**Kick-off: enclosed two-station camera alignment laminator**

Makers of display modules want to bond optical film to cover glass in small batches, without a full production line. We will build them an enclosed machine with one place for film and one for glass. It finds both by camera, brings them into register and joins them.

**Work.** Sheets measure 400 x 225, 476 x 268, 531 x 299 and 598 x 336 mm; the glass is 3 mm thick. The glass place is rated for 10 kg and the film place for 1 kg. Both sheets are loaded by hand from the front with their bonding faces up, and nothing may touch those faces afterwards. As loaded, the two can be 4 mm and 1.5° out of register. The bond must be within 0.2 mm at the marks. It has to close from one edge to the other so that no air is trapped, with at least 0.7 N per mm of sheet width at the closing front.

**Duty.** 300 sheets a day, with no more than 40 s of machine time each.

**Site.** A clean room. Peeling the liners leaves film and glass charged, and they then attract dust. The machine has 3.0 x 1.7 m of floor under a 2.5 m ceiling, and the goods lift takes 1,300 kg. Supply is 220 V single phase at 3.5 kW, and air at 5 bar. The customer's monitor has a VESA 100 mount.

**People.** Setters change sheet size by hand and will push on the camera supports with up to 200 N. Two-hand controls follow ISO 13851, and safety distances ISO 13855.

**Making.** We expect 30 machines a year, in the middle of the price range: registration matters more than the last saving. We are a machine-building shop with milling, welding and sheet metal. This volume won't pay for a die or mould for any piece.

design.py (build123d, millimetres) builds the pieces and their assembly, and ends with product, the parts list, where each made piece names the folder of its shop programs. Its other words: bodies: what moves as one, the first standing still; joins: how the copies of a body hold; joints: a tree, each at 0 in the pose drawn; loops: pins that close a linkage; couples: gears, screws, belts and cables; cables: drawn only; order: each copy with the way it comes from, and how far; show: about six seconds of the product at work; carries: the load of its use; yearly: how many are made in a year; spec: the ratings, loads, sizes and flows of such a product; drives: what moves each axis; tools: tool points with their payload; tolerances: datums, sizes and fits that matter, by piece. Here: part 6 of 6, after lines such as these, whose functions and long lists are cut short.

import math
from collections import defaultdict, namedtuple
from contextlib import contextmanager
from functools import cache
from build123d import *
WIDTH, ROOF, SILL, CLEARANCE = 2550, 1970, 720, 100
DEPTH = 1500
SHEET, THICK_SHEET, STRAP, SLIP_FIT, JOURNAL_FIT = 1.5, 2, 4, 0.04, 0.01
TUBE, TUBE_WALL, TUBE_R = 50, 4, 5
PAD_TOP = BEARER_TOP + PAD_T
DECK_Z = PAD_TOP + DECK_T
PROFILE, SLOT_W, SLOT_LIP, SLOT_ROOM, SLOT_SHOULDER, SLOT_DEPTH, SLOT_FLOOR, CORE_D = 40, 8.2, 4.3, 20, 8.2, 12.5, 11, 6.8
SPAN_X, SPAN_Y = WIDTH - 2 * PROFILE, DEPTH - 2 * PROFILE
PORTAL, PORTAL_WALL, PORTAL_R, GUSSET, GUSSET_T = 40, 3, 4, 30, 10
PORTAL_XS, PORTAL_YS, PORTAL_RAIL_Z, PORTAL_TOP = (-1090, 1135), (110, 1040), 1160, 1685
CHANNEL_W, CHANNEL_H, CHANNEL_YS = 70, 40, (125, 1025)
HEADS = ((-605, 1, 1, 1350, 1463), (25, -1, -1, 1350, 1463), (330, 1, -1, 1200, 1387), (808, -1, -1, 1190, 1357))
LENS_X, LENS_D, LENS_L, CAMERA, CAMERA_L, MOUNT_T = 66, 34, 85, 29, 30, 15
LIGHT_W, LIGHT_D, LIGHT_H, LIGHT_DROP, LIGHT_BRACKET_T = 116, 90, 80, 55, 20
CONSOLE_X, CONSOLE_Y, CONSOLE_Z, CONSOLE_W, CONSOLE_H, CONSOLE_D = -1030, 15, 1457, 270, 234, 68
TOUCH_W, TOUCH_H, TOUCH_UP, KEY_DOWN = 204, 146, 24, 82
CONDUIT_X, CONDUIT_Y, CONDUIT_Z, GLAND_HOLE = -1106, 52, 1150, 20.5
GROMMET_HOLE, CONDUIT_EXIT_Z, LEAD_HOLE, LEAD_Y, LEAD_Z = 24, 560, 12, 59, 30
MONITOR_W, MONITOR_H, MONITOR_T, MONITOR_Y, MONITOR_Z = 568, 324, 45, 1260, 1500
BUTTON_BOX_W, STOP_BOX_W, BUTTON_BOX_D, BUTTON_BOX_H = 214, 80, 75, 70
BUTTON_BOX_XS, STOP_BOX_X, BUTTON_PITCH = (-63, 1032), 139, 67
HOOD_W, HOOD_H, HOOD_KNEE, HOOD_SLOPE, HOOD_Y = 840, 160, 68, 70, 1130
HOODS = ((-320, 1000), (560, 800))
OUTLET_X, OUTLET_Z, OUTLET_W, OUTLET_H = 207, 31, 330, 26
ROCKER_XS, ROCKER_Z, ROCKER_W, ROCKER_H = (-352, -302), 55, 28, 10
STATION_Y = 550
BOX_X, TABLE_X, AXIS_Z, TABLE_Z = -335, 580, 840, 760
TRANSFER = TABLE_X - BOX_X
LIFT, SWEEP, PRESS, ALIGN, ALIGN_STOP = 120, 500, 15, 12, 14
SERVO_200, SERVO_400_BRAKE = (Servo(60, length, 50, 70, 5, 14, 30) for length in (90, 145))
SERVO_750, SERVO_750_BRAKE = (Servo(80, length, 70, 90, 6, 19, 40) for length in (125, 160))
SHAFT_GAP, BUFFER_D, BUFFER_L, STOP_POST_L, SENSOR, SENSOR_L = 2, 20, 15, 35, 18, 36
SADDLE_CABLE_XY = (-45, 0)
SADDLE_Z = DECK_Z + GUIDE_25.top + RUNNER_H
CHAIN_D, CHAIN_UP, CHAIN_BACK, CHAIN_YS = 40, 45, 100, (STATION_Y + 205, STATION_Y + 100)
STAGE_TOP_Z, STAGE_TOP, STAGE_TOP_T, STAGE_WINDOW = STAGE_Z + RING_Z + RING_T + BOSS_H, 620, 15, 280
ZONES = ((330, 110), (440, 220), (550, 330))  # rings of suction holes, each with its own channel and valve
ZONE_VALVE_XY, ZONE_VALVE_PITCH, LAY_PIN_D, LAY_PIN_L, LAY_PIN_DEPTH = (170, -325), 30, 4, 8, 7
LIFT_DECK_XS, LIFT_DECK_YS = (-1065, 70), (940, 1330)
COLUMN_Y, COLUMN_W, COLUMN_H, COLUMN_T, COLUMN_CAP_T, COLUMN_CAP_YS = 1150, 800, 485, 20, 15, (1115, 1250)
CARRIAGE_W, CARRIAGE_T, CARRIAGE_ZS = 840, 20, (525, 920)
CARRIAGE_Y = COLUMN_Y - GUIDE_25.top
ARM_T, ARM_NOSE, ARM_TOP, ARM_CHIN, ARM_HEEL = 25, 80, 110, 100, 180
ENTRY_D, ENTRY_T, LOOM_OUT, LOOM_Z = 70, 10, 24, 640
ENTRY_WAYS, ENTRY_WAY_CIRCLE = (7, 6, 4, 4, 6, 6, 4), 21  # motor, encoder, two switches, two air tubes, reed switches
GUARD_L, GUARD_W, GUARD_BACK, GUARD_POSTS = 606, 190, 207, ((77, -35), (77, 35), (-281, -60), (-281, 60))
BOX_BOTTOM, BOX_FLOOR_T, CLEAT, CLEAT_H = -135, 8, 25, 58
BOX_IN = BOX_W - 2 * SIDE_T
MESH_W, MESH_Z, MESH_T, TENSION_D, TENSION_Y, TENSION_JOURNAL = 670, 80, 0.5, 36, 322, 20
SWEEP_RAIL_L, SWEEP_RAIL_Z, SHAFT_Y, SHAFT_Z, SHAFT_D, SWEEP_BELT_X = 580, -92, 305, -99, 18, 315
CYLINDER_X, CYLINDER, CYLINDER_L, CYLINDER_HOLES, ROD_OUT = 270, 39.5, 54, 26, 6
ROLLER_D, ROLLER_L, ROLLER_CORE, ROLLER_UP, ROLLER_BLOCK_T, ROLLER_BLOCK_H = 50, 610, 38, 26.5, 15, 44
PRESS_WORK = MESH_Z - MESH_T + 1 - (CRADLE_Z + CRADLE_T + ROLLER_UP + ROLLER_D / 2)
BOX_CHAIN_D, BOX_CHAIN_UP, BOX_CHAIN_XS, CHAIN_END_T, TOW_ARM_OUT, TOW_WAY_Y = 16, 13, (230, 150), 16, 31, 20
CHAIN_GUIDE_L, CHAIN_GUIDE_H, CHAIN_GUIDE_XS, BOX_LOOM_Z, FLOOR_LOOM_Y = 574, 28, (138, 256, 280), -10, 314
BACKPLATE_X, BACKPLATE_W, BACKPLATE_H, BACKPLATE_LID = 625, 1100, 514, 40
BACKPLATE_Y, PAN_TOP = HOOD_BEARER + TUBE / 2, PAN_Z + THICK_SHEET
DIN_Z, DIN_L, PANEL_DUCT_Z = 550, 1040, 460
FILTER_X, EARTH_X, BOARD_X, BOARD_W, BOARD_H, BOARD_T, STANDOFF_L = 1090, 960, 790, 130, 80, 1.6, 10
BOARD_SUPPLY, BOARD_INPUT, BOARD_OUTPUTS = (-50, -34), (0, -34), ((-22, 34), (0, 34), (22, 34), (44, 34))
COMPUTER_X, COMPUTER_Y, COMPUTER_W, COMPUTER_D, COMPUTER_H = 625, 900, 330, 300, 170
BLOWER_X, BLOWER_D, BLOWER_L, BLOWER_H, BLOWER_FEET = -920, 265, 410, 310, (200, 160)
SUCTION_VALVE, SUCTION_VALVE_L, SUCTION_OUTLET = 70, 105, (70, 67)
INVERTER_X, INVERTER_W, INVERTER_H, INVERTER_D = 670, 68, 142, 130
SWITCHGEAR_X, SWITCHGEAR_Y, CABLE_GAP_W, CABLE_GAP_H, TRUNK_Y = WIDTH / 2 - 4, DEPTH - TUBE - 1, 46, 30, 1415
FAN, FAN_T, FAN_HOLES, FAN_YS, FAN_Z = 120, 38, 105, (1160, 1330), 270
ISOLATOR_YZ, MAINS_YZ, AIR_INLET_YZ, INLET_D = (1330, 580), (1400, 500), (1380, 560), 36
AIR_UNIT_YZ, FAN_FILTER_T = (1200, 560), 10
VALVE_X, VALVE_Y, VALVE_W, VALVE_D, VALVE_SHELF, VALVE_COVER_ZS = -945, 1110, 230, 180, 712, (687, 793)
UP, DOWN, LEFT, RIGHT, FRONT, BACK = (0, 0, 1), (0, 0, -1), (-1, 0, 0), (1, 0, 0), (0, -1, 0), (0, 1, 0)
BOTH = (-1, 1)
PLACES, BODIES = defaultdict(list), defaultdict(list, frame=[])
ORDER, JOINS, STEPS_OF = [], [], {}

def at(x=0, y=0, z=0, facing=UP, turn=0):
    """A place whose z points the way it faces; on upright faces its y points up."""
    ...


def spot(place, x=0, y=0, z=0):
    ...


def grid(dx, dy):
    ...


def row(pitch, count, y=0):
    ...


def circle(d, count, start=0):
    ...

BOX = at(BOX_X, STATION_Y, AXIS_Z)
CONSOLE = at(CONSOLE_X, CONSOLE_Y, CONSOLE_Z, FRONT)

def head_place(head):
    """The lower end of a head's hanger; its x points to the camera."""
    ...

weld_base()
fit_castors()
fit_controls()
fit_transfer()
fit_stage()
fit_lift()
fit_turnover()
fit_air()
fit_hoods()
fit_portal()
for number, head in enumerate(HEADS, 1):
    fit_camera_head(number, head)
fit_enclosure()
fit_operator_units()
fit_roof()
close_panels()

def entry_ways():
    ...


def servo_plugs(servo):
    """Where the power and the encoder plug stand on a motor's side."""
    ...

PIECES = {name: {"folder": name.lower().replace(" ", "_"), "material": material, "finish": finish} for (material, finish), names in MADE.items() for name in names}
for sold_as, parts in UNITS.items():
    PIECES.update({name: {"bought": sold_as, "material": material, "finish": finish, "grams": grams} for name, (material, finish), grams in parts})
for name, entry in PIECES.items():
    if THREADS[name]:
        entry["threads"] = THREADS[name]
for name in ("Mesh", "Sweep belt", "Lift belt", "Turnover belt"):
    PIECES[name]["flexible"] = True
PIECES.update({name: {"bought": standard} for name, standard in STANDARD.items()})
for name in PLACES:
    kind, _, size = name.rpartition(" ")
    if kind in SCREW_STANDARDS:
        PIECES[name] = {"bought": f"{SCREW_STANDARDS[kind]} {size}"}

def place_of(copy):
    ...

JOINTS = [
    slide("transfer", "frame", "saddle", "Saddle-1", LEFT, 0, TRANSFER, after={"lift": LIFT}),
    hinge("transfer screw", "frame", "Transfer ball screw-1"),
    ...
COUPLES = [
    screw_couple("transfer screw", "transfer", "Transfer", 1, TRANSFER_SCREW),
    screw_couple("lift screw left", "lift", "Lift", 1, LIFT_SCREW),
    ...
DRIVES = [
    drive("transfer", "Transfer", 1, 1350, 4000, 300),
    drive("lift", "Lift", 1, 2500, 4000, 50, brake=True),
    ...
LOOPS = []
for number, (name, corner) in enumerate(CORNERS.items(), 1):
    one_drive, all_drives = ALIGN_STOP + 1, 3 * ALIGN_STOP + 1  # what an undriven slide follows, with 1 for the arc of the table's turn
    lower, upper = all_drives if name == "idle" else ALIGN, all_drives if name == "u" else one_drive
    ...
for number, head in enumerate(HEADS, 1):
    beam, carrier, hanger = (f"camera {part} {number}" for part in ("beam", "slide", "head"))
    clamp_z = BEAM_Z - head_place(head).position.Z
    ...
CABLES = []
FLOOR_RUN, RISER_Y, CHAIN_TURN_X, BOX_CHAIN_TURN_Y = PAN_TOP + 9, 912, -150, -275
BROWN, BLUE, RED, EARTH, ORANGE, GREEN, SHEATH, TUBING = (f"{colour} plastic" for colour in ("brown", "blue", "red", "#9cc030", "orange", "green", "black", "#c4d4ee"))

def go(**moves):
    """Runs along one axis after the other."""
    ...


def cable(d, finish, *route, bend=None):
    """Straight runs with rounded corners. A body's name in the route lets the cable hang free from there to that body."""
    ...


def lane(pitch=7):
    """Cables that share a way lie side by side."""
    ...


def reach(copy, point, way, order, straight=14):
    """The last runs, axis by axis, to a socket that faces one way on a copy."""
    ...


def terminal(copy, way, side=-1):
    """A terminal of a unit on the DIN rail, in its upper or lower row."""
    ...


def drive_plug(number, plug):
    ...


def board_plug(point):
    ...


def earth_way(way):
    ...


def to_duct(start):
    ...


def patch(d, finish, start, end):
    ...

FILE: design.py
def to_floor(side):
    """Down to the floor pan, and round the backplate's left or right edge."""
    return go(y=TRUNK_Y + lane(), z=FLOOR_RUN, x=BACKPLATE_X + side * (BACKPLATE_W / 2 + 26) + lane())


def leave(start, side):
    return [*to_duct(start), go(x=BACKPLATE_X + side * (BACKPLATE_W / 2 - 18)), to_floor(side)]


def computer_port(number):
    return [(COMPUTER_X + row(32, 8)[number][0], COMPUTER_Y + COMPUTER_D / 2, PAN_TOP + 70), go(y=1140 + lane(), z=FLOOR_RUN)]


def to_saddle():
    """Along the transfer deck, through the cable carrier, and up through the saddle's window."""
    z, window_x = DECK_Z + CHAIN_UP + lane(), TABLE_X + SADDLE_CABLE_XY[0] + lane()
    return [go(y=CHAIN_YS[0], x=975, z=z), go(x=CHAIN_TURN_X),
            "saddle", (TABLE_X - CHAIN_BACK - 10, CHAIN_YS[1], z), go(x=window_x, z=SADDLE_Z - 12, y=STATION_Y + lane()), go(z=STAGE_TOP_Z - 10)]


def to_box(way):
    """Up beside the column, across to the right arm, and through the hollow trunnion; a free loop outside the arm takes the half turn."""
    dy, dz = entry_ways()[way]
    y, z, arm_x = STATION_Y + dy, AXIS_Z + dz, BOX_X + CARRIAGE_W / 2 + ARM_T
    return [go(y=COLUMN_Y + 10, x=arm_x + 15 - dy, z=z + LIFT / 2), go(y=CARRIAGE_Y),
            "fork", (arm_x + LOOM_OUT - dy, CARRIAGE_Y - 200, z), go(y=CARRIAGE_Y - 225), "box", (arm_x + LOOM_OUT, y, z), go(x=BOX_X + BOX_IN / 2 - 20 + dy)]


def to_box_floor(way):
    """Through the clips on the box's side, down its rear corner, and into the clips on its floor."""
    dy, dz = entry_ways()[way]
    return [*to_box(way), spot(BOX, BOX_IN / 2 - 20 + dy, 60, BOX_LOOM_Z + dz), go(y=STATION_Y + SHAFT_Y + 25, z=AXIS_Z + BOX_BOTTOM + 6),
            spot(BOX, SWEEP_BELT_X, FLOOR_LOOM_Y + dy / 2, BOX_BOTTOM + 6)]


def box_chain(dx=0, dz=0):
    """From the anchor on the box's floor, round the loop under the guide, to the tow arm."""
    (fixed, moving), z = BOX_CHAIN_XS, BOX_BOTTOM + BOX_CHAIN_UP + dz
    return [spot(BOX, fixed - dx, 0, z), go(y=STATION_Y + BOX_CHAIN_TURN_Y), "sweep carriage", spot(BOX, moving + dx, BOX_CHAIN_TURN_Y, z), go(y=STATION_Y - SWEEP / 2)]


def to_carriage(way, dx, dz):
    """Through the box's cable chain, and up through the sweep beam."""
    x = BOX_CHAIN_XS[0] - dx
    return [*to_box_floor(way), go(x=BOX_X + x, y=STATION_Y + 100), spot(BOX, x, 40, BOX_BOTTOM + BOX_CHAIN_UP + dz), *box_chain(dx, dz),
            go(y=STATION_Y - SWEEP / 2 + TOW_WAY_Y + dx, x=BOX_X + BOX_CHAIN_XS[1] - TOW_ARM_OUT + dz)]


def up_duct(side):
    """From the floor up the duct on a rear post of the portal."""
    if side < 0:
        return [go(y=PORTAL_YS[1] + lane(5), x=PORTAL_XS[0] - PORTAL, z=PORTAL_TOP + 60)]
    return [go(y=PORTAL_YS[1] + PORTAL + lane(5), x=PORTAL_XS[1] + 50, z=PAD_TOP + PORTAL + 10), go(x=PORTAL_XS[1], z=PORTAL_TOP + 60)]


def to_button(x):
    """From behind the sill, up through a grommet to a button's contact block."""
    z = SILL + BUTTON_BOX_H - 36
    return [(x, LEAD_Y, SILL - TUBE), (x, LEAD_Y, z), (x, BUTTON_BOX_D / 2 + 8, z)]


def wire_supplies():
    isolator = [spot(place_of("Isolator-1"), x, y, -62) for x, y in grid(24, 40)]
    inlet = [spot(place_of("Mains inlet-1"), x, y, -45) for x, y in circle(16, 3)]
    cable(4, EARTH, inlet[2], go(x=WIDTH / 2 - 75, z=earth_way(7)[2]), go(x=EARTH_X), earth_way(7))
    cable(4, EARTH, earth_way(6), go(y=BACKPLATE_Y + 90), *reach("Earth tag-1", (0, -16, 2), FRONT, "xyz"))
    cable(4, EARTH, earth_way(4), go(y=MAINS_YZ[0], x=WIDTH / 2 - 62), *reach("Earth tag-2", (0, -16, 2), FRONT, "zx"))
    patch(4, EARTH, earth_way(5), drive_plug(7, "mains"))
    for pole, finish in enumerate((BROWN, BLUE)):
        line, load = (spot(place_of("Mains filter-1"), 30 * pole - 15, y, 55) for y in (48, -48))
        cable(4, finish, inlet[pole], *reach("Isolator-1", (*grid(24, 40)[2 * pole + 1], -62), DOWN, "xyz", 35))
        cable(4, finish, isolator[2 * pole], go(x=WIDTH / 2 - 85, z=DIN_Z + 65), *to_duct(terminal("Leakage breaker-1", pole, 1))[1::-1])
        patch(4, finish, terminal("Energy meter-1", pole), line)
        patch(4, finish, terminal("Contactor-1", pole), drive_plug(7, "mains"))
        for source, fed in (("Leakage breaker-1", "Energy meter-1"), ("Branch breaker-1", "Contactor-1"), ("Branch breaker-2", "Contactor-2")):
            patch(4, finish, terminal(source, pole), terminal(fed, pole, 1))
        for number in (1, 2, 3):
            patch(4, finish, load, terminal(f"Branch breaker-{number}", pole, 1))
            patch(3, finish, terminal("Branch breaker-3", pole), terminal(f"Power supply-{number}", pole))
    for number in (1, 2, 3):
        patch(3, EARTH, earth_way(number), terminal(f"Power supply-{number}", 2))
    for pole, finish in enumerate((RED, BLUE)):
        for fed in ("Terminal strip-1", "PLC-1", "IO module-1", "Safety relay-1", "Two-hand relay-1"):
            patch(2.5, finish, terminal("Power supply-1", pole, 1), terminal(fed, pole, 1))
        patch(2.5, finish, terminal("Power supply-3", pole, 1), terminal("Terminal strip-1", 10 + pole, 1))
        patch(2.5, finish, terminal("Power supply-3", 2 + pole, 1), board_plug((BOARD_SUPPLY[0] + 5 * pole, BOARD_SUPPLY[1])))
        patch(2.5, finish, terminal("Safety relay-1", 1 + pole), terminal("Contactor-1", 2 + pole, 1))
        patch(2.5, finish, terminal("IO module-1", 2 + pole, 1), terminal("Contactor-2", 2 + pole, 1))
    patch(5, SHEATH, terminal("IO module-1", 4, 1), board_plug(BOARD_INPUT))
    mains, motor, control = (spot(place_of("Blower inverter-1"), x, y, INVERTER_D) for x, y in ((-15, 55), (0, -55), (15, 55)))
    patch(8, SHEATH, terminal("Contactor-2", 0), mains)
    patch(3, EARTH, earth_way(0), mains)
    patch(5, SHEATH, terminal("PLC-1", 9, 1), control)
    cable(9, SHEATH, motor, to_floor(-1), go(y=RISER_Y), *reach("Blower-1", (0, BLOWER_L / 2, BLOWER_H - BLOWER_D / 2), BACK, "xzy"))
    for number in (1, 2):
        cable(4, SHEATH, *leave(terminal("Terminal strip-1", number), 1), *reach(f"Cabinet fan-{number}", (0, 0, -FAN_T), DOWN, "yzx"))


def wire_axes():
    patch(6, GREEN, terminal("PLC-1", 4, 1), drive_plug(1, "bus"))
    patch(5, SHEATH, terminal("Safety relay-1", 3, 1), terminal("Two-hand relay-1", 3, 1))
    patch(3, SHEATH, terminal("Two-hand relay-1", 2), terminal("PLC-1", 13))
    for relay, numbers in (("Two-hand relay-1", (1, 2, 4)), ("Safety relay-1", (3, 5, 6, 7))):  # safe torque off
        for number in numbers:
            patch(4, SHEATH, terminal(relay, 2, 1), drive_plug(number, "bus"))
    patch(5, SHEATH, terminal("Terminal strip-1", 10), drive_plug(2, "bus"))
    for number in range(1, 7):
        for plug, d, finish, out in (("mains", 9, SHEATH, 60), ("bus", 6, GREEN, 45)):
            start, end = drive_plug(number, plug), drive_plug(number + 1, plug)
            cable(d, finish, start, go(y=start[1] + out, x=end[0]), end)
    fixed, moving = ([spot(end, x, 0, CHAIN_UP) for x in (8, -10)] for end in PLACES["Cable carrier bracket"])
    cable(CHAIN_D, SHEATH, *fixed, go(x=CHAIN_TURN_X), "saddle", *moving[::-1])  # a cable carrier chain lying on its side, drawn round
    motors = [("Lift motor-1", SERVO_750_BRAKE), ("Turnover motor-1", SERVO_400_BRAKE), ("Sweep motor-1", SERVO_400_BRAKE), ("Transfer motor-1", SERVO_750)]
    motors += [(f"Stage motor-{number}", SERVO_200) for number in (1, 2, 3)]
    for number, (motor, servo) in enumerate(motors, 1):
        for plug, d, finish, socket in zip(("motor", "encoder"), (7, 6), (ORANGE, GREEN), servo_plugs(servo)):
            y = CARRIAGE_Y - CARRIAGE_T - 18 + lane(6)
            side, way, order = {
                "Lift": (-1, [go(y=RISER_Y + lane(4))], "xzy"),
                "Turnover": (-1, [go(y=y, x=230, z=LOOM_Z + LIFT / 2), go(x=190), "fork", (80, y, LOOM_Z), go(x=BOX_X - 130)], "zyx"),
                "Sweep": (-1, [*to_box_floor(ENTRY_WAYS.index(d)), go(x=BOX_X + 80 + lane(3))], "yzx"),
                "Transfer": (1, [go(y=STATION_Y + 110 + lane(), x=975)], "zxy"),
                "Stage": (1, to_saddle(), "yxz"),
            }[motor.split()[0]]
            cable(d, finish, drive_plug(number, plug), to_floor(side), *way, *reach(motor, socket, BACK, order))
    for number in range(1, len(PLACES["Proximity switch"]) + 1):
        switch = f"Proximity switch-{number}"
        if switch in BODIES["saddle"]:
            side, way, order = 1, to_saddle(), "xyz"
        elif switch in BODIES["box"]:
            side, way, order = -1, to_box(2 + number % 2), "zyx"
        elif place_of(switch).position.Y < STATION_Y:
            side, way, order = -1, [go(y=180 + lane())], "xzy"
        else:
            side, way, order = -1, [go(y=COLUMN_Y - SENSOR / 2, x=100)], "yzx"
        cable(4, SHEATH, *leave(terminal("PLC-1", number - 1), side), *way, *reach(switch, (-SENSOR_L / 2, 0, SENSOR / 2), LEFT, order, 14 if switch in BODIES["frame"] else 30))


def wire_vision():
    for port, d, finish, start in ((7, 7, SHEATH, terminal("Power supply-2", 0, 1)), (6, 6, GREEN, terminal("PLC-1", 6, 1))):
        plug, run = computer_port(port)
        cable(d, finish, *leave(start, 1), go(y=run["y"], x=plug[0], z=plug[2]), plug)
    for x, start in ((-50, computer_port(0)), (-44, leave(terminal("Power supply-2", 2, 1), -1))):
        cable(6, SHEATH, *start, go(x=x, y=DEPTH - PROFILE - 22, z=MONITOR_Z - 125), go(y=MONITOR_Y + 18))
    for number, head in enumerate(HEADS, 1):
        hanger, side, beam_x = head_place(head), -1 if number < 3 else 1, place_of(f"Camera beam-{number}").position.X
        plug_z = head[4] + LENS_L + CAMERA_L + 6 - hanger.position.Z
        camera = [(LENS_X + 38, 0, plug_z + 85), (LENS_X + 38, 0, plug_z + 50), (LENS_X, 0, plug_z + 25), (LENS_X, 0, plug_z)]
        light = [(LENS_X + 38, 8, plug_z + 85), (LENS_X + 38, 8, plug_z + 50), (LENS_X + 12, 8, plug_z + 20),
                 (LENS_X + LIGHT_W / 2 + 24, 5, 5 - LIGHT_DROP), (LENS_X + LIGHT_W / 2, 5, -LIGHT_DROP - 12)]
        for y, leads in ((-15, camera), (15, light)):
            start = [*computer_port(number), go(x=BACKPLATE_X + side * 560)] if leads is camera else leave(board_plug(BOARD_OUTPUTS[number - 1]), side)
            cable(6, SHEATH, *start, *up_duct(side), go(y=CHANNEL_YS[1] + y, x=PORTAL_XS[side > 0] - side * 60, z=PORTAL_TOP + 14 + 8 * (number % 2)),
                  go(x=beam_x + y / 2, z=PORTAL_TOP + 55), go(y=CHANNEL_YS[1] - 110, z=PORTAL_TOP + 20), go(y=STATION_Y + 160),
                  go(x=spot(hanger, *leads[0])[0], y=STATION_Y + 90), f"camera head {number}", *[spot(hanger, *point) for point in leads])


def wire_operator_units():
    post_x, post_y = PORTAL_XS[0], PORTAL_YS[0]
    loop = [(post_x - 42, post_y, CONDUIT_Z), (post_x - 62, 95, CONDUIT_Z - 84), (post_x - 128, 75, CONDUIT_Z - 76), (post_x - 134, 62, CONDUIT_Z + 40)]
    plug_z = CONSOLE_Z - 25
    cable(14, SHEATH, terminal("PLC-1", 8, 1), go(y=TRUNK_Y + 20), to_floor(-1), go(y=post_y + 30, x=post_x + 70, z=CONDUIT_EXIT_Z),
          go(y=post_y, x=post_x, z=CONDUIT_EXIT_Z + 30), go(z=CONDUIT_Z - 30), go(z=CONDUIT_Z), *loop,
          (CONDUIT_X - 50, CONDUIT_Y, CONDUIT_Z + 145), (CONDUIT_X, CONDUIT_Y, CONDUIT_Z + 160), go(z=CONDUIT_Z + 175), go(z=CONDUIT_Z + 215),
          (CONDUIT_X, CONSOLE_Y + 54, plug_z), go(y=CONSOLE_Y + 30), bend=40)
    cable(4, SHEATH, (-SPAN_X / 2 + STRAP, 12, CONSOLE_Z - 66), (-SPAN_X / 2 + 20, -2, CONSOLE_Z - 66), (post_x - 76, 6, CONSOLE_Z - 85), (post_x - 112, 30, CONSOLE_Z - 150),
          (post_x - 92, 66, CONSOLE_Z - 195), *[(x, y + 9, z) for x, y, z in loop[:0:-1]], (post_x - 30, 100, CONDUIT_Z - 10), (post_x - 75, 95, CONDUIT_Z + 5),
          (post_x - 62, 100, CONDUIT_Z + 32), (post_x - PORTAL / 2, 100, CONDUIT_Z + 18), bend=40)  # bonds the yoke to the portal
    cable(3, SHEATH, spot(CONSOLE, 0, -KEY_DOWN, -44), go(y=CONSOLE_Y + 56, z=plug_z), go(y=CONSOLE_Y + 30))
    cable(6, SHEATH, *leave(terminal("IO module-1", 0), -1), *up_duct(-1), *reach("Tower stem-1", (0, 0, -18), DOWN, "xyz"))
    for number, x in enumerate(BUTTON_BOX_XS):
        for start, offset in ((terminal("Two-hand relay-1", number), -BUTTON_PITCH), (terminal("PLC-1", 11 + number, 1), 0)):  # start, vacuum
            cable(5, SHEATH, *leave(start, BOTH[number]), go(y=LEAD_Y, x=x + offset), *to_button(x + offset))
    left, right = (x + BUTTON_PITCH for x in BUTTON_BOX_XS)
    for way, side, x in ((0, -1, left), (3, 1, right)):  # the emergency stops' loop, out and back
        cable(3.4, SHEATH, *leave(terminal("Safety relay-1", way), side), go(y=LEAD_Y, x=x - 45, z=SILL - TUBE), *to_button(x + side * 1.7))
    for first, second in ((left, STOP_BOX_X), (STOP_BOX_X, right)):
        cable(3.4, SHEATH, *to_button(first + 1.7)[::-1], *to_button(second - 1.7))
    for number, (x, z) in enumerate(HOODS):
        hood = at(x, HOOD_Y, z)
        cable(6, SHEATH, *leave(terminal("Terminal strip-1", 12 + number), -1), go(y=LIFT_DECK_YS[1] + 20, z=SILL - 45, x=x), go(z=z + LEAD_Z, y=HOOD_Y + 50), spot(hood, 0, 25, 10))
        for s, rocker_x in zip(BOTH, ROCKER_XS):
            motor_x = s * OUTLET_X + OUTLET_W / 2 + 18
            cable(3, SHEATH, spot(hood, 0, 25, 10), go(y=HOOD_Y + 31, z=z + ROCKER_Z, x=x + rocker_x - 6), go(y=HOOD_Y + 14))
            cable(3, SHEATH, spot(hood, rocker_x + 6, 14, ROCKER_Z), go(y=HOOD_Y + 22 - 2 * s, x=x + motor_x), go(y=HOOD_Y + 57))

def lay_hoses():
    rear, inlet = LIFT_DECK_YS[1] + 40, place_of("Air inlet-1")
    manifold, regulator, ejector, suction = (place_of(f"{name}-1") for name in ("Valve manifold", "Precision regulator", "Vacuum ejector", "Suction valve"))
    suck, blow, press, lock = ([spot(manifold, x, 42, z) for z in (51, 41)] for x, _ in row(22, 4))  # each valve's two outlets
    supply, vacuum = spot(place_of("Dump valve-1"), -30, 0, 28), spot(ejector, -8, 25, 18)
    cable(10, TUBING, spot(place_of("Air preparation unit-1"), -63, 0, 28), go(y=AIR_UNIT_YZ[0] + 90), spot(inlet, 50, 0, 55), spot(inlet, z=55), spot(inlet))
    cable(10, TUBING, spot(inlet), *reach("Dump valve-1", (30, 0, 28), RIGHT, "xzy", 65))
    cable(5, SHEATH, *leave(terminal("Safety relay-1", 1), -1), *reach("Dump valve-1", (0, 39, 44), UP, "xzy"))
    cable(5, SHEATH, *leave(terminal("PLC-1", 10, 1), -1), *reach("Precision regulator-1", (0, 21, 62), BACK, "xzy"))
    cable(5, SHEATH, *leave(terminal("IO module-1", 7), -1), *reach("Suction valve-1", (-SUCTION_VALVE / 2 - 55, 0, SUCTION_OUTLET[1] - 15), LEFT, "yxz"))
    cable(10, TUBING, supply, go(x=VALVE_X + 90, y=rear), *reach("Valve manifold-1", (14, 28, 14), BACK, "zx"))
    for outlets, x in ((suck, -8), (blow, 14)):
        cable(6, TUBING, outlets[0], *reach("Vacuum ejector-1", (x, 0, 36), UP, "y"))
    cable(6, TUBING, press[0], go(y=press[0][1] + 14), *reach("Precision regulator-1", (10, 21, 20), BACK, "xz"))
    cable(6, SHEATH, *leave(terminal("IO module-1", 1), -1), go(x=manifold.position.X - 22, z=VALVE_SHELF + 42, y=VALVE_Y + 106),
          *reach("Valve manifold-1", (-22, 28, 20), BACK, "z"))
    senses = ([supply, go(x=VALVE_X + 75, y=rear - 30)], [vacuum, go(y=rear - 50)], [spot(suction, -SUCTION_VALVE / 2, 20, 30), go(x=BLOWER_X + 200, y=rear)])
    for number, sense in enumerate(senses, 1):  # supply, table vacuum, box vacuum
        cable(4, SHEATH, *leave(terminal("IO module-1", 1 + number), -1), *reach(f"Pressure switch-{number}", (15, 0, 22), RIGHT, "xzy"))
        cable(4, TUBING, *sense, *reach(f"Pressure switch-{number}", (15, 8, 14), RIGHT, "xz"))
    for start, way, dx, port_z in ((spot(regulator, -7, 21, 38), 4, -3.2, 13), (press[1], 5, 3.2, PRESS + 23)):  # to press and to lift the roller
        left, right = (spot(place, 0, -CYLINDER / 2, port_z) for place in PLACES["Press cylinder"])
        x, y, z = right
        cable(6, TUBING, start, go(y=rear + 20, z=FLOOR_RUN, x=45), *to_carriage(way, dx, -1), go(z=z, y=y + 30, x=x), right)
        cable(6, TUBING, "sweep carriage", right, go(y=y + 30, x=left[0]), left)
    x, y, z = reeds = spot(place_of("Press cylinder-2"), -12, -CYLINDER / 2, CYLINDER_L / 2)
    cable(4, SHEATH, *leave(terminal("IO module-1", 5), -1), *to_carriage(6, 0, 4), go(z=z, y=y + 30, x=x), reeds)
    cable(BOX_CHAIN_D, SHEATH, "box", *box_chain())  # a small cable chain lying on its side, drawn round
    starts = ([lock[0], go(y=rear - 40)], [lock[1], go(y=rear - 50)], leave(terminal("IO module-1", 6), -1))
    for start, d, finish, socket in zip(starts, (6, 6, 4), (TUBING, TUBING, SHEATH), ((0, 13), (0, PRESS + 23), (12, CYLINDER_L / 2))):
        x = VALVE_X + VALVE_W / 2 + 35 + lane()
        cable(d, finish, *start, go(x=x, z=AXIS_Z + LIFT / 2), go(y=COLUMN_Y), "fork", (x - 55, STATION_Y + GUARD_BACK + GUARD_L / 2, AXIS_Z - CYLINDER / 2 - 14),
              *reach("Lock cylinder-1", (socket[0], -CYLINDER / 2, socket[1]), FRONT, "yx"))
    valves = place_of("Zone valves-1")
    feed = spot(valves, -1.5 * ZONE_VALVE_PITCH - 3, 0, 18)
    cable(10, TUBING, vacuum, go(y=TRUNK_Y + 25), to_floor(1), *to_saddle(), go(z=feed[2], y=feed[1]), feed)
    for elbow, (x, _) in zip(PLACES["Table elbow"], row(-ZONE_VALVE_PITCH, len(ZONES))):
        cable(10, TUBING, "table", spot(valves, x, -14, 18), go(y=elbow.position.Y), spot(elbow, 20, 0, 18))
    swivel = place_of("Swivel elbow-1")
    cable(32, SHEATH, spot(suction, 0, *SUCTION_OUTLET), go(z=AXIS_Z - 150), "fork", spot(swivel, 0, 60, 30), spot(swivel, 0, 36, 30))


wire_supplies()
wire_axes()
wire_vision()
wire_operator_units()
lay_hoses()

product = {
    "name": "Enclosed two-station camera alignment laminating machine",
    "yearly": 30,
    "pieces": PIECES,
    "bodies": dict(BODIES),
    "joins": JOINS,
    "tolerances": {"together": [["Lift carriage", "Left arm"], ["Lift carriage", "Right arm"]]},
    "joints": JOINTS,
    "loops": LOOPS,
    "couples": COUPLES,
    "drives": DRIVES,
    "tools": [{"on": "Vacuum table-1", "at": [TABLE_X, STATION_Y, TABLE_Z], "payload_kg": 10}, {"on": "Mesh-1", "at": spot(BOX, z=MESH_Z), "payload_kg": 1}],
    # The rated sheet and the roller's force
    "carries": [{"on": ["Vacuum table-1"], "newtons": 600}],
    "cables": CABLES,
    "order": ORDER,
    "show": [
        {"move": {"align u": 6, "align v": 2, "align w": -3, "lift": LIFT}, "seconds": 0.8},
        {"move": {"turnover": 180}, "seconds": 1.2},
        {"move": {"transfer": TRANSFER, "lock": PRESS}, "seconds": 1.2},
        {"move": {"lift": 4}, "seconds": 0.5},  # 1 mm over 3 mm glass
        {"move": {"press": PRESS_WORK}, "seconds": 0.2},
        {"move": {"sweep": SWEEP, "roller": round(360 * SWEEP / (math.pi * ROLLER_D))}, "seconds": 1},
        {"move": {"press": 0, "lift": LIFT}, "seconds": 0.5},
        {"move": {"transfer": 0, "sweep": 0, "lock": 0}, "seconds": 1},
        {"move": {"turnover": 0}, "seconds": 1},
        {"move": {"lift": 0, "align u": 0, "align v": 0, "align w": 0}, "seconds": 0.5},
    ],
    "spec": {"size": [WIDTH, None, 2245], "grams": 1000000, "volts": 220, "watts": 3500, "mates": [["Monitor bracket-1", "VESA 100"]],
             "flows": [{"of": "air", "bar": 0.6, "in": [TABLE_X, STATION_Y - depth / 2, TABLE_Z - 2], "out": spot(elbow, 24, 0, 18), "bore": 1}  # 0.6 bar of vacuum
                       for (_, depth), elbow in zip(ZONES, PLACES["Table elbow"])]},
}
